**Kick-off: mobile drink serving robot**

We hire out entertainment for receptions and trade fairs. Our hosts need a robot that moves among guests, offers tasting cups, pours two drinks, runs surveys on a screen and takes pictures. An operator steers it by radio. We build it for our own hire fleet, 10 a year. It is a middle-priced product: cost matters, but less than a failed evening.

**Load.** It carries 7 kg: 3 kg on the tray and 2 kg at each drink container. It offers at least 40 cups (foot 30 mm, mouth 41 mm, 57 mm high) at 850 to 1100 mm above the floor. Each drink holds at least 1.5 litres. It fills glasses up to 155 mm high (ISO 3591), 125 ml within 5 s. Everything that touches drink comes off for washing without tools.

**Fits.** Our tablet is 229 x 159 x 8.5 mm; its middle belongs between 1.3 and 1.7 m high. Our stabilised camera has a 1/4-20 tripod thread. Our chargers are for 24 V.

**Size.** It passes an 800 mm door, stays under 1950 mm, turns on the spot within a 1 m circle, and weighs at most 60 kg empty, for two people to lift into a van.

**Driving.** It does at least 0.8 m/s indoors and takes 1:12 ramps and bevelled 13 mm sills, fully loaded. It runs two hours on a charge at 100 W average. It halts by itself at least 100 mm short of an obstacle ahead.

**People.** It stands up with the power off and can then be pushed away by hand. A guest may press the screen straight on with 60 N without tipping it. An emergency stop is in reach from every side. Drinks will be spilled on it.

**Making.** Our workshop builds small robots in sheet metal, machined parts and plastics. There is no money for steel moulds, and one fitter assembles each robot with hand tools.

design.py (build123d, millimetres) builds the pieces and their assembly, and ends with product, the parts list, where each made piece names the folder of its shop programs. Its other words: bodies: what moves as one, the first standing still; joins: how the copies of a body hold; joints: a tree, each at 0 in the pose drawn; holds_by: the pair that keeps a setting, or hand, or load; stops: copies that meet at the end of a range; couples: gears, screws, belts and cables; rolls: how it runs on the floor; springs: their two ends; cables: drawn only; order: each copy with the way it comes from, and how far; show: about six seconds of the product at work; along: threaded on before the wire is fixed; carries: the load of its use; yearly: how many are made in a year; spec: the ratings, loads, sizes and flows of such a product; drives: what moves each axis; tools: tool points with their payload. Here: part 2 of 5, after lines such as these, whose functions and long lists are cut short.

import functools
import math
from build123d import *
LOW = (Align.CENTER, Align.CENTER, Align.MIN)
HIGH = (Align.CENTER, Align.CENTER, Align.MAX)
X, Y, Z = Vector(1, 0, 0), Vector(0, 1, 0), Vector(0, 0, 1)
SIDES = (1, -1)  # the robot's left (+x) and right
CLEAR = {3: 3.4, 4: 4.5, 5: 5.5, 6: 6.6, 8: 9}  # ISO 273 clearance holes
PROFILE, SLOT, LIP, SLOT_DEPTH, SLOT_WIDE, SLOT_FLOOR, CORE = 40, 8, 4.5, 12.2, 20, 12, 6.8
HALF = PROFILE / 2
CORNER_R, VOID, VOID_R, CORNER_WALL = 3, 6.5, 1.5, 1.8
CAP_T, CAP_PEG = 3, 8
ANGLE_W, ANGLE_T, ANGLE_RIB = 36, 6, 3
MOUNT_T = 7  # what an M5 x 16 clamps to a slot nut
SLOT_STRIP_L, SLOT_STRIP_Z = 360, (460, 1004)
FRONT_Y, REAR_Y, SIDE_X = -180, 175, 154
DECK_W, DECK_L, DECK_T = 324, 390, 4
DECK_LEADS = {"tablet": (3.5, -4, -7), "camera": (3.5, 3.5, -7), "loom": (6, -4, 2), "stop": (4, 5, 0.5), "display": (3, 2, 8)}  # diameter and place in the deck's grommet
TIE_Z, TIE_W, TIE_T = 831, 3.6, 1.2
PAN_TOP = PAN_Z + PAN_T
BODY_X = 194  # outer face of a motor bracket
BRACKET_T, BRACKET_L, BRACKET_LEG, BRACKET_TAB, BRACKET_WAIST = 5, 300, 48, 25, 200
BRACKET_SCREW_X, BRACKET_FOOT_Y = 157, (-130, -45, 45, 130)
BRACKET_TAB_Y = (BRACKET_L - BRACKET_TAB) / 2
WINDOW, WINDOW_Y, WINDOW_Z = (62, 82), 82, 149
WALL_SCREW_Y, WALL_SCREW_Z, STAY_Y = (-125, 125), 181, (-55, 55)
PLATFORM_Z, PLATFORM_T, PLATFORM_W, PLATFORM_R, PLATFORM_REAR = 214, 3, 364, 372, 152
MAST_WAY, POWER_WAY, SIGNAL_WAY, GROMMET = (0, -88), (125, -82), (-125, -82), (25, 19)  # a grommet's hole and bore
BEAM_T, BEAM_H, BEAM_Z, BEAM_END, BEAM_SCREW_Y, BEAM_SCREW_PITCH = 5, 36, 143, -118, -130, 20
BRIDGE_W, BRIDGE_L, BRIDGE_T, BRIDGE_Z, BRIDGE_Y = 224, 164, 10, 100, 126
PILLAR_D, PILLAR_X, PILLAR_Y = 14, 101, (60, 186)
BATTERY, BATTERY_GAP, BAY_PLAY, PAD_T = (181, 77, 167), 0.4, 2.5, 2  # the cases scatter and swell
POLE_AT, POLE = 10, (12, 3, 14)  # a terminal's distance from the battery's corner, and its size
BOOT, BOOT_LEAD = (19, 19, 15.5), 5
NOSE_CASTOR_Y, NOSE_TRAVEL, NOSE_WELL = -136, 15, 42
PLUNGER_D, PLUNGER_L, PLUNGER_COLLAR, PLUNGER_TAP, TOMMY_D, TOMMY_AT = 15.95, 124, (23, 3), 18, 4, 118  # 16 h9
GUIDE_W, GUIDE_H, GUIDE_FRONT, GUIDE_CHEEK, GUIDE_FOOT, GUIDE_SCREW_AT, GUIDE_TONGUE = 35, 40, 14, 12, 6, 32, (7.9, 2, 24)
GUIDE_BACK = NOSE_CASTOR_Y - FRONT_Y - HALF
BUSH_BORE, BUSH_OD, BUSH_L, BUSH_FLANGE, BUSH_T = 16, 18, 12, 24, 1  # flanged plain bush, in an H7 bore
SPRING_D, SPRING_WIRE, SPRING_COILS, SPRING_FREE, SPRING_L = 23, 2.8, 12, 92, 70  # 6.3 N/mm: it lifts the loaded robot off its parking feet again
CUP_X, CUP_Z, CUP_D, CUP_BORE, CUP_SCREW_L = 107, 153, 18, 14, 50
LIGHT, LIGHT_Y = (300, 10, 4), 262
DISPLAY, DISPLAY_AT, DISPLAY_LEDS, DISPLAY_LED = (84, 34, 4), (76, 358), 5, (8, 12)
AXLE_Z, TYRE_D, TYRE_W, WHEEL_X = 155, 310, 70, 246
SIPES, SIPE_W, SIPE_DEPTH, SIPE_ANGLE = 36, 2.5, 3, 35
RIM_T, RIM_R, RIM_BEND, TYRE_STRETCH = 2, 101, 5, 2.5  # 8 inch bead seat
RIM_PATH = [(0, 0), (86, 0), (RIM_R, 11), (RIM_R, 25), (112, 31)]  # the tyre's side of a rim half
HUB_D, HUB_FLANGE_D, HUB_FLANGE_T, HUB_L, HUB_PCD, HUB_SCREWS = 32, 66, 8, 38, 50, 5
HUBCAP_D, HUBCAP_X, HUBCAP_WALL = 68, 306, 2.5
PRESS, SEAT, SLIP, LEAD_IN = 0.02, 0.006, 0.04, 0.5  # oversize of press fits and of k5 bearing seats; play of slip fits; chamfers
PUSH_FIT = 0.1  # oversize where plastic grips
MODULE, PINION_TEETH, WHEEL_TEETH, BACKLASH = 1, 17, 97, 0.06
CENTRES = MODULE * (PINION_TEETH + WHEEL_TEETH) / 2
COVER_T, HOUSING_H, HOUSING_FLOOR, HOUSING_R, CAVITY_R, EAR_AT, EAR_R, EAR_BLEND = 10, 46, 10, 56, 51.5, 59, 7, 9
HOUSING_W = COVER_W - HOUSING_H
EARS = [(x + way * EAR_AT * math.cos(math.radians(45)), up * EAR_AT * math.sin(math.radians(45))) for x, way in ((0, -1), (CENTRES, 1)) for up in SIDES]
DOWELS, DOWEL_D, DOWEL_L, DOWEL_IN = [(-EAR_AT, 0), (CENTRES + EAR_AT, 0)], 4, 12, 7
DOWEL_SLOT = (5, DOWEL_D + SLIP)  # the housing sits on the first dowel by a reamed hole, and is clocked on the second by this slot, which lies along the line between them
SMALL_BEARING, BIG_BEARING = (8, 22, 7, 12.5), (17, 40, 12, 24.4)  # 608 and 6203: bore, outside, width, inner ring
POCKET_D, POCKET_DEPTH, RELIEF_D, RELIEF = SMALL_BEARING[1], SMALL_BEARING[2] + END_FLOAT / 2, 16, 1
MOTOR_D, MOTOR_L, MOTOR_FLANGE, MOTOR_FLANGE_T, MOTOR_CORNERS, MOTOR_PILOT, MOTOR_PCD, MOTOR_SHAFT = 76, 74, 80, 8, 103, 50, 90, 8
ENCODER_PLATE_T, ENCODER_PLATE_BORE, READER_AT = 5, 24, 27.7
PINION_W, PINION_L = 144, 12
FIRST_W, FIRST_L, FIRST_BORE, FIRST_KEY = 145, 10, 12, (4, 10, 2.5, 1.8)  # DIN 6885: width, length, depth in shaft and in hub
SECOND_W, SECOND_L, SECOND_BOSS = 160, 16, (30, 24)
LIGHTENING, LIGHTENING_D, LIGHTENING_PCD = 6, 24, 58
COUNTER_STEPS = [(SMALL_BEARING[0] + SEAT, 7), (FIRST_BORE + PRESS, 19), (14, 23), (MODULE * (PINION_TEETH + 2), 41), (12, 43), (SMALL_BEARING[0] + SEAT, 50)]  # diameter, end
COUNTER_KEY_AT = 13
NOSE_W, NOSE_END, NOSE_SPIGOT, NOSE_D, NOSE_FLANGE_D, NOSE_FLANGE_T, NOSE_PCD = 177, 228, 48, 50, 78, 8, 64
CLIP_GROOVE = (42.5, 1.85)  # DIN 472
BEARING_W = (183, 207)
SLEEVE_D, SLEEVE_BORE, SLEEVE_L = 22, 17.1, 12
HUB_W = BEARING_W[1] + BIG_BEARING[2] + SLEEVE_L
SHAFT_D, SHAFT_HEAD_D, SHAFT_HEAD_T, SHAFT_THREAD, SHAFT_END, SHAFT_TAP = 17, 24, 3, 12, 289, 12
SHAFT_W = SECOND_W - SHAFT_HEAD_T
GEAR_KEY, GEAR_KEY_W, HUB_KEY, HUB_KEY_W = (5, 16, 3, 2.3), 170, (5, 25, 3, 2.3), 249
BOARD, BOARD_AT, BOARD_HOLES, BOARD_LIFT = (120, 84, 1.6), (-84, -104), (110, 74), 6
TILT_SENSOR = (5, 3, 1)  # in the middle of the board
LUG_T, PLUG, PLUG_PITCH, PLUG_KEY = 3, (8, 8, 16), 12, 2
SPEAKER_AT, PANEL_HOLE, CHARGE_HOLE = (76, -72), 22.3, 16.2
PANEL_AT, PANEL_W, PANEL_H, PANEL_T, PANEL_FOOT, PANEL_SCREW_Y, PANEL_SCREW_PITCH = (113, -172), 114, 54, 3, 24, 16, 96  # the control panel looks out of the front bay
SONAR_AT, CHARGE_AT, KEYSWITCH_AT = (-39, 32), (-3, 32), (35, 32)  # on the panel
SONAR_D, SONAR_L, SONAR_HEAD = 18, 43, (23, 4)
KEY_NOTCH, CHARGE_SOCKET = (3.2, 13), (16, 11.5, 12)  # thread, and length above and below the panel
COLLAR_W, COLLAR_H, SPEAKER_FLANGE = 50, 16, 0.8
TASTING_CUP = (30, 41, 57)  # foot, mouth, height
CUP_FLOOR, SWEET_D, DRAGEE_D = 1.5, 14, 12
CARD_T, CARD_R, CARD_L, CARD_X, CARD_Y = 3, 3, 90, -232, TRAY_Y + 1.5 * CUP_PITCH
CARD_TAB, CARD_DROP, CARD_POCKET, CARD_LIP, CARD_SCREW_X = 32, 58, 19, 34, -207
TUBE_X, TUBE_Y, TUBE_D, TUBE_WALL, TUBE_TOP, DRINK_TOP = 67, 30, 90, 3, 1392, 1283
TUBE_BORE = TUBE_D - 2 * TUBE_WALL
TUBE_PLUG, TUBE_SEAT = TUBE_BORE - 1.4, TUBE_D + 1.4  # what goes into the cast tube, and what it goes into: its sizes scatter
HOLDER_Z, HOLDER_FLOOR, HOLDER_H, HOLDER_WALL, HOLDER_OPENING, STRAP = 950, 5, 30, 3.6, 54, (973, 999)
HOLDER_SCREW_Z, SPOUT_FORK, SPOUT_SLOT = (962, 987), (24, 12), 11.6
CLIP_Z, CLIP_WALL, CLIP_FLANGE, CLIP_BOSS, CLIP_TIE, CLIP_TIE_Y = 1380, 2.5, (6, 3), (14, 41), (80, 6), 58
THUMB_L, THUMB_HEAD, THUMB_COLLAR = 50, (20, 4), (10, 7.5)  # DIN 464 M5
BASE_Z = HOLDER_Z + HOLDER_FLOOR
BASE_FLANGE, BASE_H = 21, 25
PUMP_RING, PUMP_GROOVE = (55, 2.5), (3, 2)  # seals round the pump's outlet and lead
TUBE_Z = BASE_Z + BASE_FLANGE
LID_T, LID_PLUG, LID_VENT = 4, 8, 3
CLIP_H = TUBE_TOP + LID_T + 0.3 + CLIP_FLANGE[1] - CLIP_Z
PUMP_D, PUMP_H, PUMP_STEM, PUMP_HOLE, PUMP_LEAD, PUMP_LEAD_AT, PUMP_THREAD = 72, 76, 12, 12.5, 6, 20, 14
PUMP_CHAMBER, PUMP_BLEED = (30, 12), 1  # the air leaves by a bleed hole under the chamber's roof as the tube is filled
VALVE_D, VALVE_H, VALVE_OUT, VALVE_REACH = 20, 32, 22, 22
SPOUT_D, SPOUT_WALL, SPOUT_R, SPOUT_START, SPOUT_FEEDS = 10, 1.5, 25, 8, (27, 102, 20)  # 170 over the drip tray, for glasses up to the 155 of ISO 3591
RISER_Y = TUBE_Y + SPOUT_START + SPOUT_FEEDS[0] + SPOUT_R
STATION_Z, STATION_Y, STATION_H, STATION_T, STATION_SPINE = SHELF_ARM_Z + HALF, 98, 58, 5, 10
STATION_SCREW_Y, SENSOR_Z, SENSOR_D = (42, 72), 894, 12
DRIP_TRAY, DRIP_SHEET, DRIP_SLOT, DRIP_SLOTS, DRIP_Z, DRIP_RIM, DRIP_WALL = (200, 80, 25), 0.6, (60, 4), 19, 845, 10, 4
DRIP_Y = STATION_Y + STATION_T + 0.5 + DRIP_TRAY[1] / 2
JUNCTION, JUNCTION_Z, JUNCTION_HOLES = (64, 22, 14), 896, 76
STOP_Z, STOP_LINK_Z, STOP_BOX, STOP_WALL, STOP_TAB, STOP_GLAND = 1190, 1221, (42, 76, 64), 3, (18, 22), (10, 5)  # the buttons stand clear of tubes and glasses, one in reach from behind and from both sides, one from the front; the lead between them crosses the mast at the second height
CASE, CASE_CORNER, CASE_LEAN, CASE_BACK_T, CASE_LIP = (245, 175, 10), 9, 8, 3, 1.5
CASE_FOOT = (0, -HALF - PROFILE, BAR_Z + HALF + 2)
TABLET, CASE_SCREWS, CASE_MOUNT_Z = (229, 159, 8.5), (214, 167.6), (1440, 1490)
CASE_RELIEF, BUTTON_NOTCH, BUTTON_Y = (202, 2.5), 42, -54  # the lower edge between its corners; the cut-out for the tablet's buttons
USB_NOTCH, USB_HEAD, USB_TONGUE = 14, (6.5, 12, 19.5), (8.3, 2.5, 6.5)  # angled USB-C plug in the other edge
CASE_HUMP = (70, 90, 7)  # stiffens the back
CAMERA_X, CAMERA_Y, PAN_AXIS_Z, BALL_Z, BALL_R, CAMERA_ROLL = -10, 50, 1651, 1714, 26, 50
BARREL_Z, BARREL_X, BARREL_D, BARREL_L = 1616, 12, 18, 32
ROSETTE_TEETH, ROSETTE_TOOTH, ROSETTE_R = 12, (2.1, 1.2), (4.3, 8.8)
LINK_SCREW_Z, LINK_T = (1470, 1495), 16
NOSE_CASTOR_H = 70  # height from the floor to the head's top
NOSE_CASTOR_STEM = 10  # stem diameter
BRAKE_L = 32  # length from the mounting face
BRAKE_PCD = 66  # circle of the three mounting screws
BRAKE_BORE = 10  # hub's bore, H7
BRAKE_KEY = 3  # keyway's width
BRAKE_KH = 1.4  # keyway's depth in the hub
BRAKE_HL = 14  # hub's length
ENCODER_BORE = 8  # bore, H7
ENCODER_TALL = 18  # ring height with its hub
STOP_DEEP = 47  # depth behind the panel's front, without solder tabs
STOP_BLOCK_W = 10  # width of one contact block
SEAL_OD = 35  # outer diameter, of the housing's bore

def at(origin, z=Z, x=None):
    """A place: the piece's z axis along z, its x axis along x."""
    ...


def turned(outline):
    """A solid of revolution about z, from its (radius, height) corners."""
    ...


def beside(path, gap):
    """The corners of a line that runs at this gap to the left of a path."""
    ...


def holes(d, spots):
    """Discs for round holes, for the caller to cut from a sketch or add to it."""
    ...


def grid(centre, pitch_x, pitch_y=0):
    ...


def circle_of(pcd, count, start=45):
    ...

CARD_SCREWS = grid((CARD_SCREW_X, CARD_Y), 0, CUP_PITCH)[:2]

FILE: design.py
def bent_section(path, thickness, radius):
    """Sheet that lies to the left of a path, with each bend at this inside radius."""
    inner = beside(path, thickness)
    with BuildSketch() as section:
        Polygon(*path, *inner[::-1], align=None)
        for k in range(1, len(path) - 1):
            a, b, c = (Vector(p) for p in path[k - 1:k + 2])
            left = (b - a).cross(c - b).Z > 0
            fillet(section.vertices().sort_by_distance(path[k])[0], radius + thickness * left)
            fillet(section.vertices().sort_by_distance(inner[k])[0], radius + thickness * (not left))
    return section.sketch


def bracket_cutouts():
    """The openings in a motor bracket's web, along the robot and in height."""
    with BuildSketch() as cut:
        with Locations(*grid((0, WINDOW_Z), 2 * WINDOW_Y)):
            RectangleRounded(*WINDOW, 8)
        add(holes(NOSE_SPIGOT + 0.4, [(0, AXLE_Z)]))
        add(holes(CLEAR[6], [(x, AXLE_Z + y) for x, y in circle_of(NOSE_PCD, 4)]))
        add(holes(CLEAR[5], grid((0, BEAM_Z), 2 * BEAM_SCREW_Y, BEAM_SCREW_PITCH)))
        add(holes(5, [(y, WALL_SCREW_Z) for y in WALL_SCREW_Y]))
        with Locations((0, BRACKET_WAIST)):
            RectangleRounded(BRACKET_L - 2 * BRACKET_TAB, 2 * BRACKET_LEG, 4, align=(Align.CENTER, Align.MIN))
    return cut.sketch


BRACKET_PATH = [(-BRACKET_LEG, PAN_TOP), (0, PAN_TOP), (0, PLATFORM_Z), (-BRACKET_LEG, PLATFORM_Z)]


def make_motor_bracket():  # the web's outer face is x = 0
    with BuildPart() as bracket:
        with BuildSketch(Plane.XZ):
            add(bent_section(BRACKET_PATH, BRACKET_T, BRACKET_T))
        extrude(amount=BRACKET_L / 2, both=True)
        with BuildSketch(Plane.YZ):
            add(bracket_cutouts())
        extrude(amount=-BRACKET_LEG, mode=Mode.SUBTRACT)
        for z, ys in ((PAN_TOP, BRACKET_FOOT_Y), (PLATFORM_Z, (BRACKET_TAB_Y, -BRACKET_TAB_Y))):
            with Locations(*[(BRACKET_SCREW_X - BODY_X, y, z) for y in ys]):
                Cylinder(2.5, 2 * BRACKET_T, mode=Mode.SUBTRACT)
    return bracket.part


BEAM_X, BEAM_Y = BODY_X - BRACKET_T, FRONT_Y - HALF - BEAM_T
BEAM_PATH = [(-BEAM_X, BEAM_END), (-BEAM_X, BEAM_Y), (BEAM_X, BEAM_Y), (BEAM_X, BEAM_END)]


def make_bumper_beam():
    with BuildPart() as beam:
        with BuildSketch():
            add(bent_section(BEAM_PATH, BEAM_T, BEAM_T))
        extrude(amount=BEAM_H / 2, both=True)
        with BuildSketch(Plane.XZ):
            Circle(CLEAR[8] / 2)
            add(holes(5, grid((0, CUP_Z - BEAM_Z), 2 * CUP_X)))
        extrude(amount=-BEAM_Y, mode=Mode.SUBTRACT)
        with BuildSketch(Plane.YZ):
            add(holes(5, grid((BEAM_SCREW_Y, 0), 0, BEAM_SCREW_PITCH)[:2]))
        extrude(amount=BEAM_X, both=True, mode=Mode.SUBTRACT)
    return beam.part


PANEL_PATH = [(0, PANEL_H), (0, 0), (PANEL_FOOT, 0)]


def panel_cutouts():
    """The holes in the control panel's face, across and in height."""
    with BuildSketch() as cut:
        for d, spot in ((SONAR_D + 0.4, SONAR_AT), (CHARGE_HOLE, CHARGE_AT), (PANEL_HOLE, KEYSWITCH_AT)):
            add(holes(d, [spot]))
        with Locations(KEYSWITCH_AT):
            Rectangle(*KEY_NOTCH, align=(Align.CENTER, Align.MIN))
    return cut.sketch


def make_control_panel():  # its face is y = 0
    with BuildPart() as panel:
        with BuildSketch(Plane.YZ):
            add(bent_section(PANEL_PATH, PANEL_T, PANEL_T))
        extrude(amount=PANEL_W / 2, both=True)
        with BuildSketch(Plane.XZ):
            add(panel_cutouts())
        extrude(amount=-PANEL_T, mode=Mode.SUBTRACT)
        with Locations(*[(x, y, PANEL_T) for x, y in grid((0, PANEL_SCREW_Y), PANEL_SCREW_PITCH)]):
            Hole(CLEAR[4] / 2, PANEL_T)
    return panel.part


CARD_PATH = [(CARD_TAB, 0), (0, 0), (0, 2 * CARD_T - CARD_DROP), (-CARD_POCKET + CARD_T, 2 * CARD_T - CARD_DROP), (-CARD_POCKET + CARD_T, CARD_LIP - CARD_DROP)]


def make_card_holder():
    with BuildPart() as holder:
        with BuildSketch(Plane.XZ):
            add(bent_section(CARD_PATH, CARD_T, CARD_R))
        extrude(amount=CARD_L / 2, both=True)
        with Locations(*[(x - CARD_X, y - CARD_Y, 0) for x, y in CARD_SCREWS]):
            Hole(CLEAR[3] / 2, CARD_T)
    return holder.part


# Wheel drive. The z axis runs outward along the axle, x toward the countershaft.
@functools.cache
def gear_section(teeth):
    """Involute teeth, 20 degrees; the first stands on the x axis."""
    pitch = MODULE * teeth / 2
    base, tip, root = pitch * math.cos(math.radians(20)), pitch + MODULE, pitch - 1.25 * MODULE
    involute = lambda r: math.tan(a := math.acos(min(base / r, 1))) - a
    half = lambda r: (math.pi * MODULE / 2 - BACKLASH) / (2 * pitch) + involute(pitch) - involute(r)
    polar = lambda r, a: (r * math.cos(a), r * math.sin(a))
    start = max(base, root)
    flank = (start, start + (tip - start) * 0.4, tip)
    edges, step = [], 2 * math.pi / teeth
    for a in (k * step for k in range(teeth)):
        for way in SIDES:
            edges.append(Edge.make_three_point_arc(*[polar(r, a + way * half(r)) for r in flank]))
            if start > root:
                edges.append(Edge.make_line(polar(root, a + way * half(start)), polar(start, a + way * half(start))))
        edges.append(Edge.make_line(polar(tip, a - half(tip)), polar(tip, a + half(tip))))
        edges.append(Edge.make_line(polar(root, a + half(start)), polar(root, a + step - half(start))))
    return Face(Wire.combine(edges)[0])


def keyed_bore(d, key):
    with BuildSketch() as bore:
        Circle(d / 2)
        Rectangle(d / 2 + key[3], key[0] + SLIP, align=(Align.MIN, Align.CENTER))
    return bore.sketch


def gearbox_outline():
    with BuildSketch() as outline:
        SlotCenterPoint((CENTRES / 2, 0), (0, 0), 2 * HOUSING_R)
        add(holes(2 * EAR_R, EARS + DOWELS))
        fillet(outline.vertices().filter_by(lambda v: any(abs(math.dist((v.X, v.Y), ear) - EAR_R) < 0.01 for ear in EARS + DOWELS) and abs(min(math.hypot(v.X, v.Y), math.hypot(v.X - CENTRES, v.Y)) - HOUSING_R) < 0.01), EAR_BLEND)
    return outline.sketch


def bearing_pocket():
    """A seat for a 608, sunk from z = 0, with a relief under its inner ring."""
    r, deep = POCKET_D / 2, POCKET_DEPTH
    return turned([(0, 0), (r + LEAD_IN, 0), (r, -LEAD_IN), (r, -deep), (RELIEF_D / 2, -deep), (RELIEF_D / 2, -deep - RELIEF), (0, -deep - RELIEF)])


def lead_in(d):
    """The chamfer of a bore that opens downward at z = 0."""
    return turned([(0, 0), (d / 2 + LEAD_IN, 0), (d / 2, LEAD_IN), (0, LEAD_IN)])


def make_gear_housing():
    with BuildPart() as housing:
        with BuildSketch():
            add(gearbox_outline())
        extrude(amount=HOUSING_H)
        with BuildSketch(Plane.XY.offset(HOUSING_FLOOR)):
            SlotCenterPoint((CENTRES / 2, 0), (0, 0), 2 * CAVITY_R)
        extrude(amount=HOUSING_H, mode=Mode.SUBTRACT)
        with Locations((CENTRES, 0, HOUSING_FLOOR)):
            add(bearing_pocket(), mode=Mode.SUBTRACT)
        with BuildSketch():
            for d, spots in ((MOTOR_PILOT, [(0, 0)]), (5, circle_of(MOTOR_PCD, 4)), (CLEAR[5], EARS)):
                add(holes(d, spots))
        extrude(amount=HOUSING_H, mode=Mode.SUBTRACT)
        add(lead_in(MOTOR_PILOT), mode=Mode.SUBTRACT)
        with Locations((*DOWELS[0], HOUSING_H)):
            Hole(DOWEL_D / 2, DOWEL_IN + 1)
        with BuildSketch(Plane.XY.offset(HOUSING_H)):
            with Locations(DOWELS[1]):
                SlotOverall(*DOWEL_SLOT)
        extrude(amount=-DOWEL_IN - 1, mode=Mode.SUBTRACT)
    return housing.part


def make_gear_cover():  # z = 0 is the face on the motor bracket, and z points into the gearbox
    with BuildPart() as cover:
        with BuildSketch():
            add(gearbox_outline())
            for d, spots in ((NOSE_SPIGOT, [(0, 0)]), (6, circle_of(NOSE_PCD, 4)), (5, EARS), (DOWEL_D, DOWELS)):
                add(holes(d, spots), mode=Mode.SUBTRACT)
        extrude(amount=COVER_T)
        add(lead_in(NOSE_SPIGOT), mode=Mode.SUBTRACT)
        with Locations((CENTRES, 0, COVER_T)):
            add(bearing_pocket(), mode=Mode.SUBTRACT)
    return cover.part


NOSE_L, NOSE_FLANGE_AT = NOSE_END - NOSE_W, BODY_X - NOSE_W
NOSE_SHOULDER, NOSE_CLIP = BEARING_W[1] + BIG_BEARING[2] - NOSE_W, BEARING_W[0] - NOSE_W
# radius and station, each from its end of the nose
NOSE_INBOARD = [((NOSE_SPIGOT - SLIP) / 2 - LEAD_IN, 0), ((NOSE_SPIGOT - SLIP) / 2, LEAD_IN), ((NOSE_SPIGOT - SLIP) / 2, NOSE_FLANGE_AT), (NOSE_FLANGE_D / 2, NOSE_FLANGE_AT)]
NOSE_OUTBOARD = [(NOSE_D / 2 - LEAD_IN, NOSE_L), (NOSE_D / 2, NOSE_L - LEAD_IN), (NOSE_D / 2, NOSE_FLANGE_AT + NOSE_FLANGE_T), (NOSE_FLANGE_D / 2, NOSE_FLANGE_AT + NOSE_FLANGE_T)]
NOSE_BORE = [(BIG_BEARING[1] / 2 + LEAD_IN, 0), (BIG_BEARING[1] / 2, LEAD_IN), (BIG_BEARING[1] / 2, NOSE_SHOULDER), (SEAL_OD / 2, NOSE_SHOULDER)]
NOSE_SEAL_SEAT = [(SEAL_OD / 2 + LEAD_IN, NOSE_L), (SEAL_OD / 2, NOSE_L - LEAD_IN)]


def make_bearing_nose():
    with BuildPart() as nose:
        with BuildSketch(Plane.XZ):
            Polygon(*NOSE_INBOARD, *NOSE_OUTBOARD[::-1], *NOSE_SEAL_SEAT, *NOSE_BORE[::-1], align=None)
        revolve(axis=Axis.Z)
        with Locations((0, 0, NOSE_CLIP)):
            Cylinder(CLIP_GROOVE[0] / 2, CLIP_GROOVE[1], align=HIGH, mode=Mode.SUBTRACT)
        with Locations(*circle_of(NOSE_PCD, 4)):
            Hole(CLEAR[6] / 2)
    return nose.part


HUB_SEAT_END = HUB_W + HUB_L - 1.5
# radius and station, from the threaded end to the head
SHAFT_OUTLINE = [(r, w - SHAFT_W) for r, w in [
    (SHAFT_THREAD / 2 - 1.2, SHAFT_END), (SHAFT_THREAD / 2, SHAFT_END - 1.2), (SHAFT_THREAD / 2, HUB_SEAT_END), (SHAFT_D / 2 - LEAD_IN, HUB_SEAT_END), ((SHAFT_D - SLIP) / 2, HUB_SEAT_END - LEAD_IN),
    ((SHAFT_D - SLIP) / 2, HUB_W - SLEEVE_L + 2), ((SHAFT_D + SEAT) / 2, HUB_W - SLEEVE_L + 1), ((SHAFT_D + SEAT) / 2, SECOND_W), (SHAFT_HEAD_D / 2, SECOND_W), (SHAFT_HEAD_D / 2, SHAFT_W)]]
THREAD_RELIEF = (9.4, 3)
SHAFT_KEYS = [(GEAR_KEY, GEAR_KEY_W - SHAFT_W), (HUB_KEY, HUB_KEY_W - SHAFT_W)]


def make_output_shaft():
    with BuildPart() as shaft:
        with BuildSketch(Plane.XZ):
            Polygon((0, SHAFT_END - SHAFT_W), *SHAFT_OUTLINE, (0, 0), align=None)
        revolve(axis=Axis.Z)
        with BuildSketch(Plane.XY.offset(HUB_SEAT_END - SHAFT_W)):
            Circle(SHAFT_D)
            Circle(THREAD_RELIEF[0] / 2, mode=Mode.SUBTRACT)
        extrude(amount=THREAD_RELIEF[1], mode=Mode.SUBTRACT)
        with Locations((0, 0, SHAFT_END - SHAFT_W)):
            Hole(2.5, SHAFT_TAP)
        for key, station in SHAFT_KEYS:
            with BuildSketch(Plane.YZ.offset(SHAFT_D / 2 - key[2])):
                with Locations((0, station)):
                    SlotOverall(key[1], key[0] - PRESS, rotation=90)  # P9
            extrude(amount=key[0], mode=Mode.SUBTRACT)
    return shaft.part


def make_countershaft():
    with BuildPart() as shaft:
        start = 0
        for d, end in COUNTER_STEPS:
            with BuildSketch(Plane.XY.offset(start)):
                add(gear_section(PINION_TEETH)) if d > MODULE * PINION_TEETH else Circle(d / 2)
            extrude(amount=end - start)
            start = end
        chamfer(shaft.edges().group_by(Axis.Z)[0] + shaft.edges().group_by(Axis.Z)[-1], LEAD_IN)
        with BuildSketch(Plane.YZ.offset(FIRST_BORE / 2 - FIRST_KEY[2])):
            with Locations((0, COUNTER_KEY_AT)):
                SlotOverall(FIRST_KEY[1], FIRST_KEY[0] - PRESS, rotation=90)  # P9
        extrude(amount=FIRST_KEY[0], mode=Mode.SUBTRACT)
    return shaft.part


def make_motor_pinion():
    with BuildPart() as pinion:
        with BuildSketch():
            add(gear_section(PINION_TEETH))
            Circle((MOTOR_SHAFT - PRESS) / 2, mode=Mode.SUBTRACT)
        extrude(amount=PINION_L)
        chamfer(pinion.edges().filter_by(GeomType.CIRCLE).filter_by(lambda e: e.is_closed).sort_by(Axis.Z)[0], LEAD_IN)
    return pinion.part


def gear_wheel(width, bore, key, boss=0):
    with BuildPart() as wheel:
        with BuildSketch():
            add(gear_section(WHEEL_TEETH))
        extrude(amount=width)
        if boss:
            with Locations((0, 0, width)):
                Cone(SECOND_BOSS[0] / 2, SECOND_BOSS[1] / 2, boss, align=LOW)
        with BuildSketch():
            add(keyed_bore(bore, key))
            add(holes(LIGHTENING_D, circle_of(LIGHTENING_PCD, LIGHTENING, 30)))
        extrude(amount=width + boss, mode=Mode.SUBTRACT)
        with Locations((0, 0, width + boss)):
            Cone(bore / 2, bore / 2 + LEAD_IN, LEAD_IN, align=HIGH, mode=Mode.SUBTRACT)
        if boss:  # it is pressed on with its plain face first, up to the shaft's head
            add(lead_in(bore), mode=Mode.SUBTRACT)
    return wheel.part


def make_first_wheel():
    return gear_wheel(FIRST_L, FIRST_BORE, FIRST_KEY)


def make_output_wheel():
    return gear_wheel(SECOND_L, SHAFT_D, GEAR_KEY, BEARING_W[0] - SECOND_W - SECOND_L)


def bush(outside, bore, length, edge=0.0):
    with BuildPart() as part:
        Cylinder(outside / 2, length, align=LOW)
        if edge:
            chamfer(part.edges().sort_by(Axis.Z)[-1], edge)
        Hole(bore / 2)
    return part.part


def make_sleeve():  # between the bearings, and again under the seal's lip, which it enters chamfer first
    return bush(SLEEVE_D, SLEEVE_BORE, SLEEVE_L, LEAD_IN)


def make_pillar():
    return bush(PILLAR_D, 6, BRIDGE_Z - PAN_TOP)


HUB_FACE = WHEEL_X - RIM_T - HUB_W
HUB_OUTLINE = [(HUB_D / 2 - 1, HUB_L), (HUB_D / 2 - 0.1, HUB_L - 1), (HUB_D / 2 - 0.1, HUB_FACE), (HUB_FLANGE_D / 2, HUB_FACE), (HUB_FLANGE_D / 2, HUB_FACE - HUB_FLANGE_T), (HUB_D / 2, HUB_FACE - HUB_FLANGE_T), (HUB_D / 2, 0)]


def make_hub():
    with BuildPart() as hub:
        with BuildSketch(Plane.XZ):
            Polygon((0, HUB_L), *HUB_OUTLINE, (0, 0), align=None)
        revolve(axis=Axis.Z)
        with BuildSketch():
            add(keyed_bore(SHAFT_D, HUB_KEY))
            add(holes(6, circle_of(HUB_PCD, HUB_SCREWS, 0)))
        extrude(amount=HUB_L, mode=Mode.SUBTRACT)
        add(lead_in(SHAFT_D), mode=Mode.SUBTRACT)
    return hub.part


def make_rim_half():
    with BuildPart() as rim:
        with BuildSketch(Plane.XZ):
            add(bent_section(RIM_PATH, RIM_T, RIM_BEND))
        revolve(axis=Axis.Z)
        Hole(HUB_D / 2)
        with Locations(*circle_of(HUB_PCD, HUB_SCREWS, 0)):
            Hole(CLEAR[6] / 2)
    return rim.part


def make_tyre():
    r, half = TYRE_D / 2, TYRE_W / 2
    seat, heel, flange = RIM_PATH[2:]
    with BuildPart() as tyre:
        with BuildSketch(Plane.XZ):
            with BuildLine() as side:
                Polyline((RIM_R - TYRE_STRETCH, 0), (RIM_R - TYRE_STRETCH, heel[1] - 6), (RIM_R + 4, heel[1] + 4 * (flange[1] - heel[1]) / (flange[0] - heel[0])), flange)
                ThreePointArc(flange, (r - 29, half), (r - 13, half - 5))
                TangentArc((r - 13, half - 5), (r, 0), tangent=(0.72, -0.69))
                mirror(about=Plane.XZ)
            make_face()
        revolve(axis=Axis.Z)
        with BuildPart(mode=Mode.PRIVATE) as sipe:  # slanting tread grooves, half a pitch apart on the two sides
            with Locations(Location((r - 6.5, 0, 20), (SIPE_ANGLE, 0, 0)) * Rot(0, -24, 0)):
                Box(2 * SIPE_DEPTH + 4, SIPE_W, 36, align=(Align.CENTER, Align.CENTER, Align.CENTER))
        add([Rot(0, 0, 360 * k / SIPES) * sipe.part for k in range(SIPES)], mode=Mode.SUBTRACT)
        add([Rot(0, 0, 360 * (k + 0.5) / SIPES) * mirror(sipe.part, Plane.XY, mode=Mode.PRIVATE) for k in range(SIPES)], mode=Mode.SUBTRACT)
    return tyre.part


def make_hub_cap():  # z = 0 is its outer face, and z points inward
    deep = HUBCAP_X - WHEEL_X - RIM_T - 0.5
    with BuildPart() as cap:
        Cylinder(HUBCAP_D / 2, deep, align=LOW)
        fillet(cap.edges().sort_by(Axis.Z)[0], 4)
        with Locations((0, 0, HUBCAP_WALL)):
            Cylinder(HUBCAP_D / 2 - HUBCAP_WALL, deep, align=LOW, mode=Mode.SUBTRACT)
        Cylinder(8, HUBCAP_X - SHAFT_END, align=LOW)
        with Locations(at((0, 0, 0), -Z)):
            CounterBoreHole(CLEAR[5] / 2, 5, HUBCAP_X - SHAFT_END - 4)
    return cap.part


# The anti-tip castor's suspension
GUIDE_Z = NOSE_CASTOR_H + NOSE_TRAVEL  # the lower guide, against which the castor's head stops
PLUNGER_SEAT = NOSE_TRAVEL + GUIDE_CHEEK + BUSH_T  # the collar lies on the lower bush when the castor hangs free
SPRING_Z = NOSE_CASTOR_H + PLUNGER_SEAT + PLUNGER_COLLAR[1]
# radius and station, each from its end to the collar's rim
PLUNGER_UPPER = [(PLUNGER_D / 2 - LEAD_IN, PLUNGER_L), (PLUNGER_D / 2, PLUNGER_L - LEAD_IN), (PLUNGER_D / 2, PLUNGER_SEAT + PLUNGER_COLLAR[1]), (PLUNGER_COLLAR[0] / 2, PLUNGER_SEAT + PLUNGER_COLLAR[1])]
PLUNGER_LOWER = [(PLUNGER_D / 2 - LEAD_IN, 0), (PLUNGER_D / 2, LEAD_IN), (PLUNGER_D / 2, PLUNGER_SEAT), (PLUNGER_COLLAR[0] / 2, PLUNGER_SEAT)]


def make_plunger():
    with BuildPart() as plunger:
        with BuildSketch(Plane.XZ):
            Polygon((0, 0), *PLUNGER_LOWER, *PLUNGER_UPPER[::-1], (0, PLUNGER_L), align=None)
        revolve(axis=Axis.Z)
        Cylinder(NOSE_CASTOR_STEM / 2, PLUNGER_TAP, align=LOW, mode=Mode.SUBTRACT)
        with Locations(at((0, 0, TOMMY_AT), X)):  # a bar holds it here while the castor is screwed in
            Hole(TOMMY_D / 2)
    return plunger.part


def make_plunger_guide():  # its origin lies on the plunger's axis; the tongue sits in the post's slot
    foot = GUIDE_FOOT - GUIDE_BACK
    with BuildPart() as guide:
        with BuildSketch(Plane.YZ):
            Polygon((-GUIDE_BACK, 0), (GUIDE_FRONT, 0), (GUIDE_FRONT, GUIDE_CHEEK), (foot, GUIDE_CHEEK), (foot, GUIDE_H), (-GUIDE_BACK, GUIDE_H), align=None)
        extrude(amount=GUIDE_W / 2, both=True)
        with Locations((0, -GUIDE_BACK, 0)):
            Box(*GUIDE_TONGUE, align=(Align.CENTER, Align.MAX, Align.MIN))
        with Locations((0, 0, GUIDE_CHEEK)):
            CounterSinkHole(BUSH_OD / 2, BUSH_OD / 2 + LEAD_IN, GUIDE_CHEEK, 90)
        with Locations(at((0, foot, GUIDE_SCREW_AT), Y)):
            Hole(CLEAR[8] / 2, GUIDE_FOOT)
    return guide.part


def make_plunger_spring():
    return bush(SPRING_D, SPRING_D - 2 * SPRING_WIRE, SPRING_L)


# Dispenser
def make_drink_tube():
    return bush(TUBE_D, TUBE_BORE, TUBE_TOP - TUBE_Z)


BASE_OUTLINE = [(TUBE_PLUG / 2 - 1, BASE_H), (TUBE_PLUG / 2, BASE_H - 1), (TUBE_PLUG / 2, BASE_FLANGE), (TUBE_D / 2, BASE_FLANGE), (TUBE_D / 2, 0)]


def make_tube_base():  # the tube's end is cemented to it with two-part acrylic cement, which also fills the gap round the spigot
    with BuildPart() as base:
        with BuildSketch(Plane.XZ):
            Polygon((0, BASE_H), *BASE_OUTLINE, (0, 0), align=None)
            with Locations((PUMP_RING[0] / 2, BASE_H)):
                Rectangle(*PUMP_GROOVE, align=(Align.MIN, Align.MAX), mode=Mode.SUBTRACT)
        revolve(axis=Axis.Z)
        Hole(PUMP_HOLE / 2)
        with Locations((0, -PUMP_LEAD_AT)):
            Hole(PUMP_LEAD / 2)
    return base.part


LID_OUTLINE = [(TUBE_PLUG / 2 - 1, LID_T + LID_PLUG), (TUBE_PLUG / 2, LID_T + LID_PLUG - 1), (TUBE_PLUG / 2, LID_T), (TUBE_D / 2, LID_T), (TUBE_D / 2, 0)]


def make_tube_lid():
    with BuildPart() as lid:
        with BuildSketch(Plane.XZ):
            Polygon((0, LID_T + LID_PLUG), *LID_OUTLINE, (0, 0), align=None)
        revolve(axis=Axis.Z)
        Hole(LID_VENT / 2)
    return lid.part


def make_spout():
    out, up, down = SPOUT_FEEDS
    with BuildPart() as spout:
        with BuildLine() as path:
            a = Line((0, 0), (out, 0))
            b = JernArc(a @ 1, a % 1, SPOUT_R, 90)
            c = Line(b @ 1, b @ 1 + Y * up)
            d = JernArc(c @ 1, c % 1, SPOUT_R, -180)
            Line(d @ 1, d @ 1 - Y * down)
        with BuildSketch(Plane.YZ):
            Circle(SPOUT_D / 2)
            Circle(SPOUT_D / 2 - SPOUT_WALL, mode=Mode.SUBTRACT)
        sweep(path=path.wire())
    return spout.part


TUBES = [(s * TUBE_X, TUBE_Y) for s in SIDES]


def mast_way(play=0.3):
    """The room for the mast in a piece that is screwed to its rear face."""
    with BuildSketch() as way:
        with Locations((0, HALF)):
            Rectangle(PROFILE + 2 * play, PROFILE + play, align=(Align.CENTER, Align.MAX))
    return way.sketch

def make_tube_holder():
    bore, top = TUBE_SEAT / 2, STRAP[1] - HOLDER_Z
    with BuildPart() as holder:
        with Locations(*TUBES):
            Cylinder(bore + HOLDER_WALL, HOLDER_H, align=LOW)
        with BuildSketch(Plane.XY.offset(STRAP[0] - HOLDER_Z)):
            RectangleRounded(PROFILE + 9, PROFILE + 9, 4)
        extrude(amount=STRAP[1] - STRAP[0])
        with Locations((0, HALF)):
            Box(PROFILE + 14, MOUNT_T, top, align=(Align.CENTER, Align.MIN, Align.MIN))
        with BuildSketch(Plane.XY.offset(HOLDER_H)):  # forks that keep the spouts upright
            with Locations(*[(x, RISER_Y) for x, _ in TUBES]):
                with Locations((0, SPOUT_D / 2 + 2)):
                    RectangleRounded(SPOUT_FORK[0], RISER_Y - TUBE_Y - TUBE_D / 4, 3, align=(Align.CENTER, Align.MAX))
        extrude(amount=-SPOUT_FORK[1])
        with BuildSketch():
            add(mast_way())
            add(holes(HOLDER_OPENING, TUBES))
            with Locations(*TUBES):  # the spout passes as its tube is lifted
                Rectangle(SPOUT_SLOT, RISER_Y, align=(Align.CENTER, Align.MIN))
        extrude(amount=top, mode=Mode.SUBTRACT)
        with Locations(*[(x, y, HOLDER_FLOOR) for x, y in TUBES]):
            Cylinder(bore, top, align=LOW, mode=Mode.SUBTRACT)
        with Locations(*[at((0, HALF + MOUNT_T, z - HOLDER_Z), Y) for z in HOLDER_SCREW_Z]):
            Hole(CLEAR[5] / 2, MOUNT_T)
    return holder.part


def make_tube_clip():  # its flanges lock lids and tubes down
    with BuildPart() as clip:
        with BuildSketch():
            add(holes(TUBE_SEAT + 2 * CLIP_WALL, TUBES))
            with Locations((0, HALF)):
                Rectangle(PROFILE + 14, MOUNT_T, align=(Align.CENTER, Align.MIN))
                Rectangle(*CLIP_BOSS, align=(Align.CENTER, Align.MIN))
            with Locations((0, CLIP_TIE_Y)):
                Rectangle(*CLIP_TIE)
            add(mast_way(), mode=Mode.SUBTRACT)
            add(holes(TUBE_SEAT - 2 * CLIP_FLANGE[0], TUBES), mode=Mode.SUBTRACT)
        extrude(amount=CLIP_H)
        with Locations(*TUBES):
            Cylinder(TUBE_SEAT / 2, CLIP_H - CLIP_FLANGE[1], align=LOW, mode=Mode.SUBTRACT)
            Cone(TUBE_SEAT / 2 + 1, TUBE_SEAT / 2, 2, align=LOW, mode=Mode.SUBTRACT)
        with Locations(at((0, HALF + CLIP_BOSS[1], CLIP_H / 2), Y)):
            Hole(CLEAR[5] / 2, CLIP_BOSS[1])
    return clip.part


def make_drip_shelf():
    wide, deep = DRIP_TRAY[0] + 1, DRIP_TRAY[1] + 1
    under = DRIP_Z - DRIP_WALL - STATION_Z
    with BuildPart() as shelf:
        with BuildSketch(Plane.XY.offset(under)):
            with Locations((0, DRIP_Y)):
                RectangleRounded(wide + 2 * DRIP_WALL, deep + 2 * DRIP_WALL, 6 + DRIP_WALL)
        extrude(amount=DRIP_WALL + DRIP_RIM)
        with Locations((0, STATION_Y, under)):
            Box(wide - 12, STATION_T, STATION_H - under, align=(Align.CENTER, Align.MIN, Align.MIN))
        with BuildSketch(Plane.XY.offset(under + DRIP_WALL)):  # the drip tray lifts out of this well
            with Locations((0, DRIP_Y)):
                RectangleRounded(wide, deep, 6)
        extrude(amount=DRIP_RIM, mode=Mode.SUBTRACT)
        with Locations((0, STATION_Y)):  # the spine that carries it
            Box(PROFILE, STATION_Y - HALF - 12, STATION_SPINE, align=(Align.CENTER, Align.MAX, Align.MIN))
        with Locations(*[(0, y, STATION_SPINE) for y in STATION_SCREW_Y]):
            CounterBoreHole(CLEAR[5] / 2, 5.5, STATION_SPINE - MOUNT_T, STATION_SPINE)
        with BuildSketch(Plane.XZ.offset(-STATION_Y)):
            for d, spots in ((SENSOR_D + 0.4, grid((0, SENSOR_Z), 2 * TUBE_X)), (CLEAR[3], grid((0, JUNCTION_Z), JUNCTION_HOLES))):
                add(holes(d, [(x, z - STATION_Z) for x, z in spots]))
        extrude(amount=-STATION_T, mode=Mode.SUBTRACT)
    return shelf.part


STOP_SCREW_PITCH = STOP_BOX[1] + STOP_TAB[1]
STOP_LEAD = (STOP_BLOCK_W / 2, STOP_BOX[2] - STOP_DEEP + 8)  # under a contact block's entry: across, and from the mast


def make_stop_box():  # z = 0 lies on the mast, and y points down
    wide, high, deep = STOP_BOX
    with BuildPart() as box:
        with BuildSketch():
            RectangleRounded(wide, high, 5)
        extrude(amount=deep)
        fillet(box.edges().group_by(Axis.Z)[-1], 2)
        with BuildSketch():
            RectangleRounded(STOP_TAB[0], high + 2 * STOP_TAB[1], 4)
            add(holes(CLEAR[5], grid((0, 0), 0, STOP_SCREW_PITCH)[:2]), mode=Mode.SUBTRACT)
        extrude(amount=MOUNT_T)
        with BuildSketch():
            RectangleRounded(wide - 2 * STOP_WALL, high - 2 * STOP_WALL, 2)
        extrude(amount=deep - STOP_WALL, mode=Mode.SUBTRACT)
        Hole(PANEL_HOLE / 2)
        with Locations(at((STOP_LEAD[0], high / 2 + STOP_GLAND[1], STOP_LEAD[1]), Y)):  # a neck that grips the lead; the front box, whose lead comes through the mast, drains by it
            Cylinder(STOP_GLAND[0] / 2, STOP_GLAND[1], align=HIGH)
            Hole(DECK_LEADS["stop"][0] / 2, STOP_GLAND[1] + STOP_WALL)
    return box.part


def make_post_collar():
    with BuildPart() as collar:
        with BuildSketch():
            RectangleRounded(COLLAR_W, COLLAR_W, 4)
            with Locations((0, -HALF)):
                Rectangle(PROFILE + 0.6, COLLAR_W, align=(Align.CENTER, Align.MIN), mode=Mode.SUBTRACT)
        extrude(amount=COLLAR_H)
        with Locations(at((0, -COLLAR_W / 2, COLLAR_H / 2), -Y)):
            Hole(CLEAR[5] / 2, COLLAR_W / 2)
    return collar.part


# Tablet case and camera mount. The screen's plane has x across, y up the screen and z toward the guest.
SCREEN = Plane(CASE_FOOT, x_dir=X, z_dir=(-Y).rotate(Axis.X, -CASE_LEAN)).location * Pos(0, CASE[1] / 2)
CASE_HOLES = grid((0, 0), *CASE_SCREWS)


def case_outline():
    wide, deep = CASE_RELIEF
    with BuildSketch() as outline:
        RectangleRounded(*CASE[:2], CASE_CORNER)
        with Locations((0, -CASE[1] / 2)):
            Trapezoid(wide, deep, 30, align=(Align.CENTER, Align.MIN), mode=Mode.SUBTRACT)
        fillet(outline.vertices().filter_by(lambda v: abs(v.X) < wide / 2 + 1), 2 * deep)
    return outline.sketch


def case_notches():
    """The ways to the tablet's buttons and to its socket."""
    with BuildSketch() as notches:
        for x, y, length in ((-CASE[0] / 2, BUTTON_Y, BUTTON_NOTCH), (CASE[0] / 2, 0, USB_NOTCH)):
            with Locations((x, y)):
                Rectangle(CASE[0] - TABLET[0] + 1, length)
    return notches.sketch


def make_tablet_frame():
    with BuildPart() as frame:
        with BuildSketch():
            add(case_outline())
        extrude(amount=-CASE[2])
        fillet(frame.edges().group_by(Axis.Z)[-1], 2)
        with BuildSketch():
            RectangleRounded(TABLET[0] - 3, TABLET[1] - 3, 5)
        extrude(amount=-CASE[2], mode=Mode.SUBTRACT)
        with BuildSketch(Plane.XY.offset(-CASE_LIP)):
            RectangleRounded(TABLET[0] + 0.6, TABLET[1] + 0.6, 6)
            add(case_notches())
        extrude(amount=-CASE[2], mode=Mode.SUBTRACT)
        with Locations(*[(x, y, -CASE[2]) for x, y in CASE_HOLES]):
            Cylinder(1.15, 8, align=LOW, mode=Mode.SUBTRACT)
    return frame.part


CASE_BACK = SCREEN * Pos(0, 0, -CASE[2] - CASE_BACK_T)


def make_tablet_cradle():
    inside = CASE_BACK.inverse()
    with BuildPart() as cradle:
        with Locations(inside * Pos(0, -HALF, sum(CASE_MOUNT_Z) / 2)):
            Box(PROFILE, PROFILE, CASE_MOUNT_Z[1] - CASE_MOUNT_Z[0] + 24, align=(Align.CENTER, Align.MAX, Align.CENTER))
        split(bisect_by=Plane.XY, keep=Keep.BOTTOM)
        with BuildSketch():
            add(case_outline())
            add(case_notches(), mode=Mode.SUBTRACT)
            add(holes(3.2, CASE_HOLES), mode=Mode.SUBTRACT)
        extrude(amount=CASE_BACK_T)
        with BuildSketch():
            RectangleRounded(CASE[0] - 24, CASE[1] - 24, CASE_CORNER)
        with BuildSketch(Plane.XY.offset(-CASE_HUMP[2])):
            RectangleRounded(*CASE_HUMP[:2], CASE_CORNER)
        loft(ruled=True)
        with Locations(*[inside * at((0, -HALF - MOUNT_T - PROFILE, z), -Y) for z in CASE_MOUNT_Z]):
            CounterBoreHole(CLEAR[5] / 2, 5.5, PROFILE, PROFILE + MOUNT_T)
    return cradle.part


def rosette(play=0.0):
    """Radial teeth that hang from z = 0 and keep the camera from turning."""
    wide, high = ROSETTE_TOOTH
    with BuildPart(mode=Mode.PRIVATE) as teeth:
        with BuildSketch(Plane.YZ.offset(ROSETTE_R[0] - play)):
            Polygon((-wide / 2, 0), (0, -high - play), (wide / 2, 0), align=None)
        extrude(amount=ROSETTE_R[1] - ROSETTE_R[0] + 2 * play, dir=X)
    return [Rot(0, 0, 360 * k / ROSETTE_TEETH) * teeth.part for k in range(ROSETTE_TEETH)]


LINK_ROWS = [(1504, 32, 6, 24, 24), (1540, 44, 34, 24, 26), (1578, 48, CAMERA_Y, 23, 24), (1594, 41, CAMERA_Y, 26, 22), (BARREL_Z - 4, 32, CAMERA_Y, 20, 15)]  # height, x, y, width, depth


def make_camera_link():  # its origin lies on the mast's side, between the two screws
    foot = Vector(HALF, 0, sum(LINK_SCREW_Z) / 2)
    with BuildPart() as link:
        for z, x, y, wide, deep in LINK_ROWS:
            with BuildSketch(Plane(Vector(x, y, z) - foot)):
                RectangleRounded(wide, deep, 5)
        loft(ruled=True)
        with Locations((0, 0, 5)):
            Box(LINK_T, PROFILE - 2, LINK_SCREW_Z[1] - LINK_SCREW_Z[0] + 34, align=(Align.MIN, Align.CENTER, Align.CENTER))
        with Locations(*[at(Vector(HALF + LINK_T, 0, z) - foot, X) for z in LINK_SCREW_Z]):
            CounterBoreHole(CLEAR[5] / 2, 5.5, LINK_T - MOUNT_T, LINK_T)
        with Locations(at(Vector(BARREL_X, CAMERA_Y, BARREL_Z) - foot, X)):
            Cylinder(BARREL_D / 2, BARREL_L, align=LOW)
            add(rosette())
            Cylinder(3.5, BARREL_L, align=LOW, mode=Mode.SUBTRACT)
    return link.part


def make_controller_board():
    with BuildPart() as board:
        with BuildSketch():
            Rectangle(*BOARD[:2])
            add(holes(3.2, grid((0, 0), *BOARD_HOLES)), mode=Mode.SUBTRACT)
        extrude(amount=BOARD[2])
    return board.part


# Bought parts
@functools.cache
def screw(d, length, head="cap"):
    """ISO 4762 cap, ISO 7380 button or a pan-head tapping screw."""
    across, high, key = {"cap": {3: (5.5, 3, 2.5), 4: (7, 4, 3), 5: (8.5, 5, 4), 6: (10, 6, 5), 6.35: (9.5, 6.35, 4.76), 8: (13, 8, 6)}, "button": {3: (5.7, 1.65, 2), 4: (7.6, 2.2, 2.5), 5: (9.5, 2.75, 3), 6: (10.5, 3.3, 4), 8: (14, 4.4, 5)},
                         "pan": {2.9: (5.6, 2.2, 2)}}[head][d]
    r = across / 2
    with BuildPart() as part:
        with BuildSketch(Plane.XZ):
            with BuildLine():
                Polyline((0, high), (0, -length), (0.42 * d, -length), (d / 2, 0.08 * d - length), (d / 2, 0), (r, 0))
                if head == "button":
                    Line((r, 0), (r, 0.15 * high))
                    ThreePointArc((r, 0.15 * high), (0.74 * r, 0.68 * high), (0.45 * r, high))
                    Line((0.45 * r, high), (0, high))
                else:
                    Polyline((r, 0), (r, high), (0, high))
            make_face()
        revolve(axis=Axis.Z)
        with BuildSketch(Plane.XY.offset(high)):
            RegularPolygon(key / 2, 6, major_radius=False)
        extrude(amount=-0.55 * high, mode=Mode.SUBTRACT)
    return part.part


@functools.cache
def hexagon(d, flats, high, collar=0):
    """A nut or a threaded standoff; a locknut has a collar."""
    with BuildPart() as part:
        with BuildSketch():
            RegularPolygon(flats / 2, 6, major_radius=False)
        extrude(amount=high)
        if collar:
            Cylinder(0.47 * flats, high + collar, align=LOW)
        Hole(d / 2)
    return part.part


@functools.cache
def pin(d, length):
    with BuildPart() as part:
        Cylinder((d + PRESS / 2) / 2, length, align=LOW)  # m6
        chamfer(part.edges().filter_by(GeomType.CIRCLE), 0.08 * d)
    return part.part


@functools.cache
def parallel_key(key):
    with BuildPart() as part:
        with BuildSketch():
            SlotOverall(key[1], key[0])
        extrude(amount=key[0])
    return part.part


@functools.cache
def slot_nut(d):
    with BuildPart() as nut:
        with BuildSketch(Plane.YZ.offset(-8)):
            Polygon((-6.75, 0), (-6.75, -4), (-4.35, -6.4), (4.35, -6.4), (6.75, -4), (6.75, 0), (3.9, 0), (3.9, 1.2), (-3.9, 1.2), (-3.9, 0), align=None)
        extrude(amount=22)
        with Locations((11.6, 0, LIP - SLOT_DEPTH + 1.75)):
            Sphere(1.75)
        Hole(d / 2)
    return nut.part


def bearing_rings(size):
    bore, outside, width, inner = size
    return bush(inner, bore, width), bush(outside, inner + 0.2, width)


def make_angle_bracket():
    with BuildPart() as angle:
        with BuildSketch(Plane.XZ):
            Polygon((0, 0), (PROFILE, 0), (PROFILE, ANGLE_T), (ANGLE_T, PROFILE), (0, PROFILE), align=None)
        extrude(amount=ANGLE_W / 2, both=True)
        with Locations((ANGLE_T, 0, ANGLE_T)):
            Box(PROFILE, ANGLE_W - 2 * ANGLE_RIB, PROFILE, align=(Align.MIN, Align.CENTER, Align.MIN), mode=Mode.SUBTRACT)
        with Locations((HALF, 0, ANGLE_T), at((ANGLE_T, 0, HALF), X)):
            Hole(4.25, ANGLE_T)
    return angle.part


def make_end_cap():
    with BuildPart() as cap:
        with BuildSketch():
            RectangleRounded(PROFILE, PROFILE, CORNER_R)
        extrude(amount=CAP_T)
        fillet(cap.edges().group_by(Axis.Z)[-1], 1)
        Cylinder((CORE + PUSH_FIT) / 2, CAP_PEG, align=HIGH)
    return cap.part


def make_slot_strip():  # x = 0 is the profile's face
    side = [(0, SLOT / 2), (-LIP, SLOT / 2), (-LIP, SLOT / 2 + 0.5), (-LIP - 1.2, SLOT / 2 - 0.3), (-LIP - 1.2, SLOT / 2 - 1), (-1.2, SLOT / 2 - 1)]
    with BuildPart() as strip:
        with BuildSketch():
            Polygon(*side, *[(x, -y) for x, y in side[::-1]], align=None)
        extrude(amount=SLOT_STRIP_L)
    return strip.part


def make_cable_tie():
    with BuildPart() as tie:
        with BuildSketch():
            RectangleRounded(PROFILE + 2 * TIE_T, PROFILE + 2 * TIE_T, CORNER_R + TIE_T)
            with Locations((-13, -HALF)):
                Rectangle(6, 5, align=(Align.CENTER, Align.MAX))
            RectangleRounded(PROFILE, PROFILE, CORNER_R, mode=Mode.SUBTRACT)
        extrude(amount=TIE_W / 2, both=True)
    return tie.part


def make_motor_case():  # z = 0 is the flange's face
    with BuildPart() as case:
        with BuildSketch():
            Rectangle(MOTOR_FLANGE, MOTOR_FLANGE)
            Circle(MOTOR_CORNERS / 2, mode=Mode.INTERSECT)
            add(holes(CLEAR[5], circle_of(MOTOR_PCD, 4)), mode=Mode.SUBTRACT)
        extrude(amount=-MOTOR_FLANGE_T)
        Cylinder(MOTOR_D / 2, MOTOR_L, align=HIGH)
        Cylinder((MOTOR_PILOT - SLIP) / 2, 3, align=LOW)
        Hole(BRAKE_BORE / 2 + 0.05)
        with Locations((0, 0, -MOTOR_L / 2)):
            Cylinder(21.1, MOTOR_L - 24, mode=Mode.SUBTRACT)
        with Locations(*[(y, -x, -MOTOR_L) for x, y in circle_of(BRAKE_PCD, 3, 90)]):
            Cylinder(2, 12, align=LOW, mode=Mode.SUBTRACT)
    return case.part


def make_motor_rotor():
    rear, shoulder, stack = -MOTOR_L - BRAKE_L - ENCODER_PLATE_T, PINION_W - HOUSING_W, MOTOR_L / 2 - 12.05
    with BuildPart() as rotor:
        with BuildSketch(Plane.XZ):
            Polygon((0, rear - ENCODER_TALL - 1), (ENCODER_BORE / 2, rear - ENCODER_TALL - 1), (ENCODER_BORE / 2, rear), (BRAKE_BORE / 2, rear), (BRAKE_BORE / 2, shoulder), (MOTOR_SHAFT / 2, shoulder),
                    (MOTOR_SHAFT / 2, shoulder + PINION_L - 1), (MOTOR_SHAFT / 2 - LEAD_IN, shoulder + PINION_L - LEAD_IN), (0, shoulder + PINION_L - LEAD_IN), align=None)
        revolve(axis=Axis.Z)
        with Locations((0, 0, -MOTOR_L / 2)):
            Cylinder(20.6, 2 * stack)
        with Locations((0, 0, -MOTOR_L - BRAKE_HL / 2)):  # the brake's key
            Box(BRAKE_BORE / 2 + BRAKE_KH - 0.2, BRAKE_KEY, 10, align=(Align.MIN, Align.CENTER, Align.CENTER))
    return rotor.part


def plug_section(tight=0.0):
    with BuildSketch() as section:
        Rectangle(PLUG[0] + tight, PLUG[1] + tight)
        Rectangle(PLUG_KEY, PLUG[1] / 2 + 1, align=(Align.CENTER, Align.MIN))
    return section.sketch


def make_plug():
    with BuildPart() as plug:
        extrude(plug_section(2 * PRESS), amount=PLUG[2])
        chamfer(plug.edges().group_by(Axis.Z)[0], LEAD_IN)
    return plug.part


def sockets(size, count):
    """The floors of the keyed sockets on top of a unit."""
    return [Pos((k - (count - 1) / 2) * PLUG_PITCH, size[1] / 2 - PLUG[1], size[2]) for k in range(count)]


def boxed_unit(size, count, pitch_x, pitch_y=0, fins=0, screws=4):
    """A potted or cased unit with screw lugs at both ends and a row of sockets."""
    with BuildPart() as unit:
        with BuildSketch():
            RectangleRounded(pitch_x + 10, pitch_y + 14, 4)
            add(holes(CLEAR[screws], grid((0, 0), pitch_x, pitch_y)), mode=Mode.SUBTRACT)
        extrude(amount=LUG_T)
        with BuildSketch():
            RectangleRounded(*size[:2], 3)
        extrude(amount=size[2])
        if fins:
            with Locations((0, 0, size[2])):
                with GridLocations(7, 0, fins, 1):
                    Box(4, size[1], 8, align=HIGH, mode=Mode.SUBTRACT)
        with Locations((0, size[1] / 2 - PLUG[1], size[2])):
            Box(count * PLUG_PITCH, PLUG[1] + 6, PLUG[2])
        for socket in sockets(size, count):
            extrude(socket * plug_section(), amount=PLUG[2], mode=Mode.SUBTRACT)
    return unit.part


def make_battery():
    with BuildPart() as battery:
        with BuildSketch():
            RectangleRounded(*BATTERY[:2], 4)
        extrude(amount=BATTERY[2])
        with Locations(*[(s * (BATTERY[0] / 2 - POLE_AT), BATTERY[1] / 2 - POLE_AT, BATTERY[2]) for s in SIDES]):
            Box(2 * POLE_AT, 2 * POLE_AT, POLE[2], align=HIGH, mode=Mode.SUBTRACT)
            Box(*POLE, align=HIGH)
    return battery.part


def make_pole_boot():  # the ring lug and its bolt lie inside
    with BuildPart() as boot:
        Box(*BOOT, align=LOW)
        fillet(boot.edges().group_by(Axis.Z)[-1], 1.5)
        Box(POLE[0], POLE[1] - PUSH_FIT, POLE[2], align=LOW, mode=Mode.SUBTRACT)
        with Locations(at((BOOT[0] / 2, 0, POLE[2] / 2), X)):
            Hole(BOOT_LEAD / 2, (BOOT[0] - POLE[0]) / 2)
    return boot.part


def make_charge_socket():
    d, front, back = CHARGE_SOCKET
    with BuildPart() as socket:
        add(turned([(0, -back), (5, -back), (5, -7.5), (d / 2, -7.5), (d / 2, -2.5), (9.5, -2.5), (9.5, 0), (d / 2, 0), (d / 2, front), (6.6, front), (6.6, 1), (0, 1)]))
        Cylinder(5.4, front - 1, align=LOW)
        with Locations((0, 0, front - 1)):  # the live contacts lie sunk in the insert
            with PolarLocations(3.4, 3, 30):
                Hole(1.1, front - 3)
        with Locations((0, 6.6, 1)):
            Box(2.2, 1.2, front, align=LOW, mode=Mode.SUBTRACT)  # keyway
    return socket.part


def grommet(panel, bore=GROMMET[1] / 2):
    hole = GROMMET[0] / 2
    return turned([(bore, -2), (hole + 1, -2), (hole + 2, 0), (hole, 0), (hole, panel), (hole + 2, panel), (hole + 1, panel + 2), (bore, panel + 2)])


def make_deck_grommet():  # it seals round each lead
    with BuildPart() as seal:
        add(grommet(DECK_T, 0))
        for d, x, y in DECK_LEADS.values():
            with Locations((x, y)):
                Hole(d / 2)
    return seal.part


def make_display():
    with BuildPart() as display:
        with BuildSketch():
            RectangleRounded(*DISPLAY[:2], 8)
        extrude(amount=DISPLAY[2])
        fillet(display.edges().group_by(Axis.Z)[-1], 2)
        with BuildSketch(Plane.XY.offset(DISPLAY[2])):  # the window, with its row of lamps
            RectangleRounded(DISPLAY[0] - 12, DISPLAY[1] - 12, 4)
            with GridLocations(1.6 * DISPLAY_LED[0], 0, DISPLAY_LEDS, 1):
                RectangleRounded(*DISPLAY_LED, 2, mode=Mode.SUBTRACT)
        extrude(amount=-1, mode=Mode.SUBTRACT)
    return display.part


def make_floor_light():
    with BuildPart() as light:
        Box(*LIGHT[:2], LIGHT[2] - 1, align=LOW)
        with GridLocations(LIGHT[0] / 12, 0, 12, 1):
            Box(5, 5, LIGHT[2], align=LOW)
    return light.part


def make_tilt_sensor():
    with BuildPart() as sensor:
        Box(*TILT_SENSOR, align=LOW)
    return sensor.part


def make_tasting_cup():
    foot, mouth, high = TASTING_CUP[0] / 2, TASTING_CUP[1] / 2, TASTING_CUP[2]
    return turned([(0, 0), (foot, 0), (mouth, high - 1.5), (mouth + 0.8, high - 1.5), (mouth + 0.8, high), (mouth - 0.8, high), (foot - 0.8, CUP_FLOOR), (0, CUP_FLOOR)])


def sweets(d, spots):
    """Sweets that stick together and lie on z = 0."""
    with BuildPart() as heap:
        with Locations(*spots):
            Sphere(d / 2)
        split(bisect_by=Plane.XY)
    return heap.part


def make_pump():
    with BuildPart() as pump:
        Cylinder(PUMP_D / 2, PUMP_H, align=LOW)
        fillet(pump.edges().sort_by(Axis.Z)[-1], 3)
        with Locations((0, 0, 3)):
            Box(PUMP_D, 10, 5, align=LOW, mode=Mode.SUBTRACT)  # inlet
            Cylinder(PUMP_CHAMBER[0] / 2, PUMP_CHAMBER[1] - 3, align=LOW, mode=Mode.SUBTRACT)
        with Locations(at((0, PUMP_D / 2, PUMP_CHAMBER[1] - PUMP_BLEED), Y)):
            Hole(PUMP_BLEED / 2, PUMP_D / 2)
        Cylinder(PUMP_STEM / 2, BASE_H + PUMP_THREAD, align=HIGH)
        with Locations((0, -PUMP_LEAD_AT)):
            Cylinder(PUMP_LEAD / 2, BASE_H + 6, align=HIGH)
        with Locations((0, 0, 4)):
            Hole(3.5, BASE_H + PUMP_THREAD + 4)
    return pump.part


def make_check_valve():
    with BuildPart() as valve:
        Cylinder(VALVE_D / 2, VALVE_H, align=HIGH)
        with Locations(at((0, 0, -VALVE_OUT), Y)):
            Cylinder(SPOUT_D / 2 + 3, VALVE_REACH, align=LOW)
            Cylinder(3, VALVE_REACH, align=LOW, mode=Mode.SUBTRACT)
        with Locations(at((0, VALVE_REACH, -VALVE_OUT), Y)):
            Hole((SPOUT_D - PUSH_FIT) / 2, VALVE_REACH - SPOUT_START)
        Hole(PUMP_STEM / 2, PUMP_THREAD + 1)
        Hole(3.5, VALVE_OUT + 5)
    return valve.part


def o_ring(bore, cord):
    with BuildPart() as ring:
        Torus((bore + cord) / 2, cord / 2)
    return ring.part


def drink(round_pump):
    with BuildPart() as liquid:
        Cylinder(TUBE_PLUG / 2, DRINK_TOP - BASE_Z - BASE_H, align=LOW)
        Cylinder(PUMP_D / 2 + 0.2 if round_pump else TUBE_D, PUMP_H, align=LOW, mode=Mode.SUBTRACT)
    return liquid.part


def make_cup_sensor():
    return turned([(0, -28), (SENSOR_D / 2, -28), (SENSOR_D / 2, 0), (8.5, 0), (8.5, 3), (0, 3)])


def make_sonar():
    return turned([(0, -SONAR_L), (SONAR_D / 2, -SONAR_L), (SONAR_D / 2, 0), (SONAR_HEAD[0] / 2, 0), (SONAR_HEAD[0] / 2, SONAR_HEAD[1]), (0, SONAR_HEAD[1])])


def make_drip_tray():
    wide, deep, high = DRIP_TRAY
    with BuildPart() as tray:
        with BuildSketch():
            RectangleRounded(wide, deep, 6)
        extrude(amount=high)
        with BuildSketch(Plane.XY.offset(DRIP_SHEET)):
            RectangleRounded(wide - 2 * DRIP_SHEET, deep - 2 * DRIP_SHEET, 6 - DRIP_SHEET)
        extrude(amount=high - 3 * DRIP_SHEET, mode=Mode.SUBTRACT)
        with BuildSketch(Plane.XY.offset(high)):
            with GridLocations(wide / (DRIP_SLOTS + 1), 0, DRIP_SLOTS, 1):
                SlotOverall(*DRIP_SLOT, rotation=90)
        extrude(amount=-2 * DRIP_SHEET, mode=Mode.SUBTRACT)
    return tray.part


def make_thumb_screw():
    (head, disc), (collar, neck) = THUMB_HEAD, THUMB_COLLAR
    return turned([(0, -THUMB_L), (2.1, -THUMB_L), (2.5, 0.4 - THUMB_L), (2.5, 0), (collar / 2, 0), (collar / 2, neck), (head / 2, neck), (head / 2, neck + disc), (0, neck + disc)])


def make_guide_bush():
    r, low = BUSH_OD / 2 + PRESS, BUSH_T - BUSH_L
    return turned([(BUSH_BORE / 2, low), (r - LEAD_IN, low), (r, low + 0.8), (r, 0), (BUSH_FLANGE / 2, 0), (BUSH_FLANGE / 2, BUSH_T), (BUSH_BORE / 2, BUSH_T)])
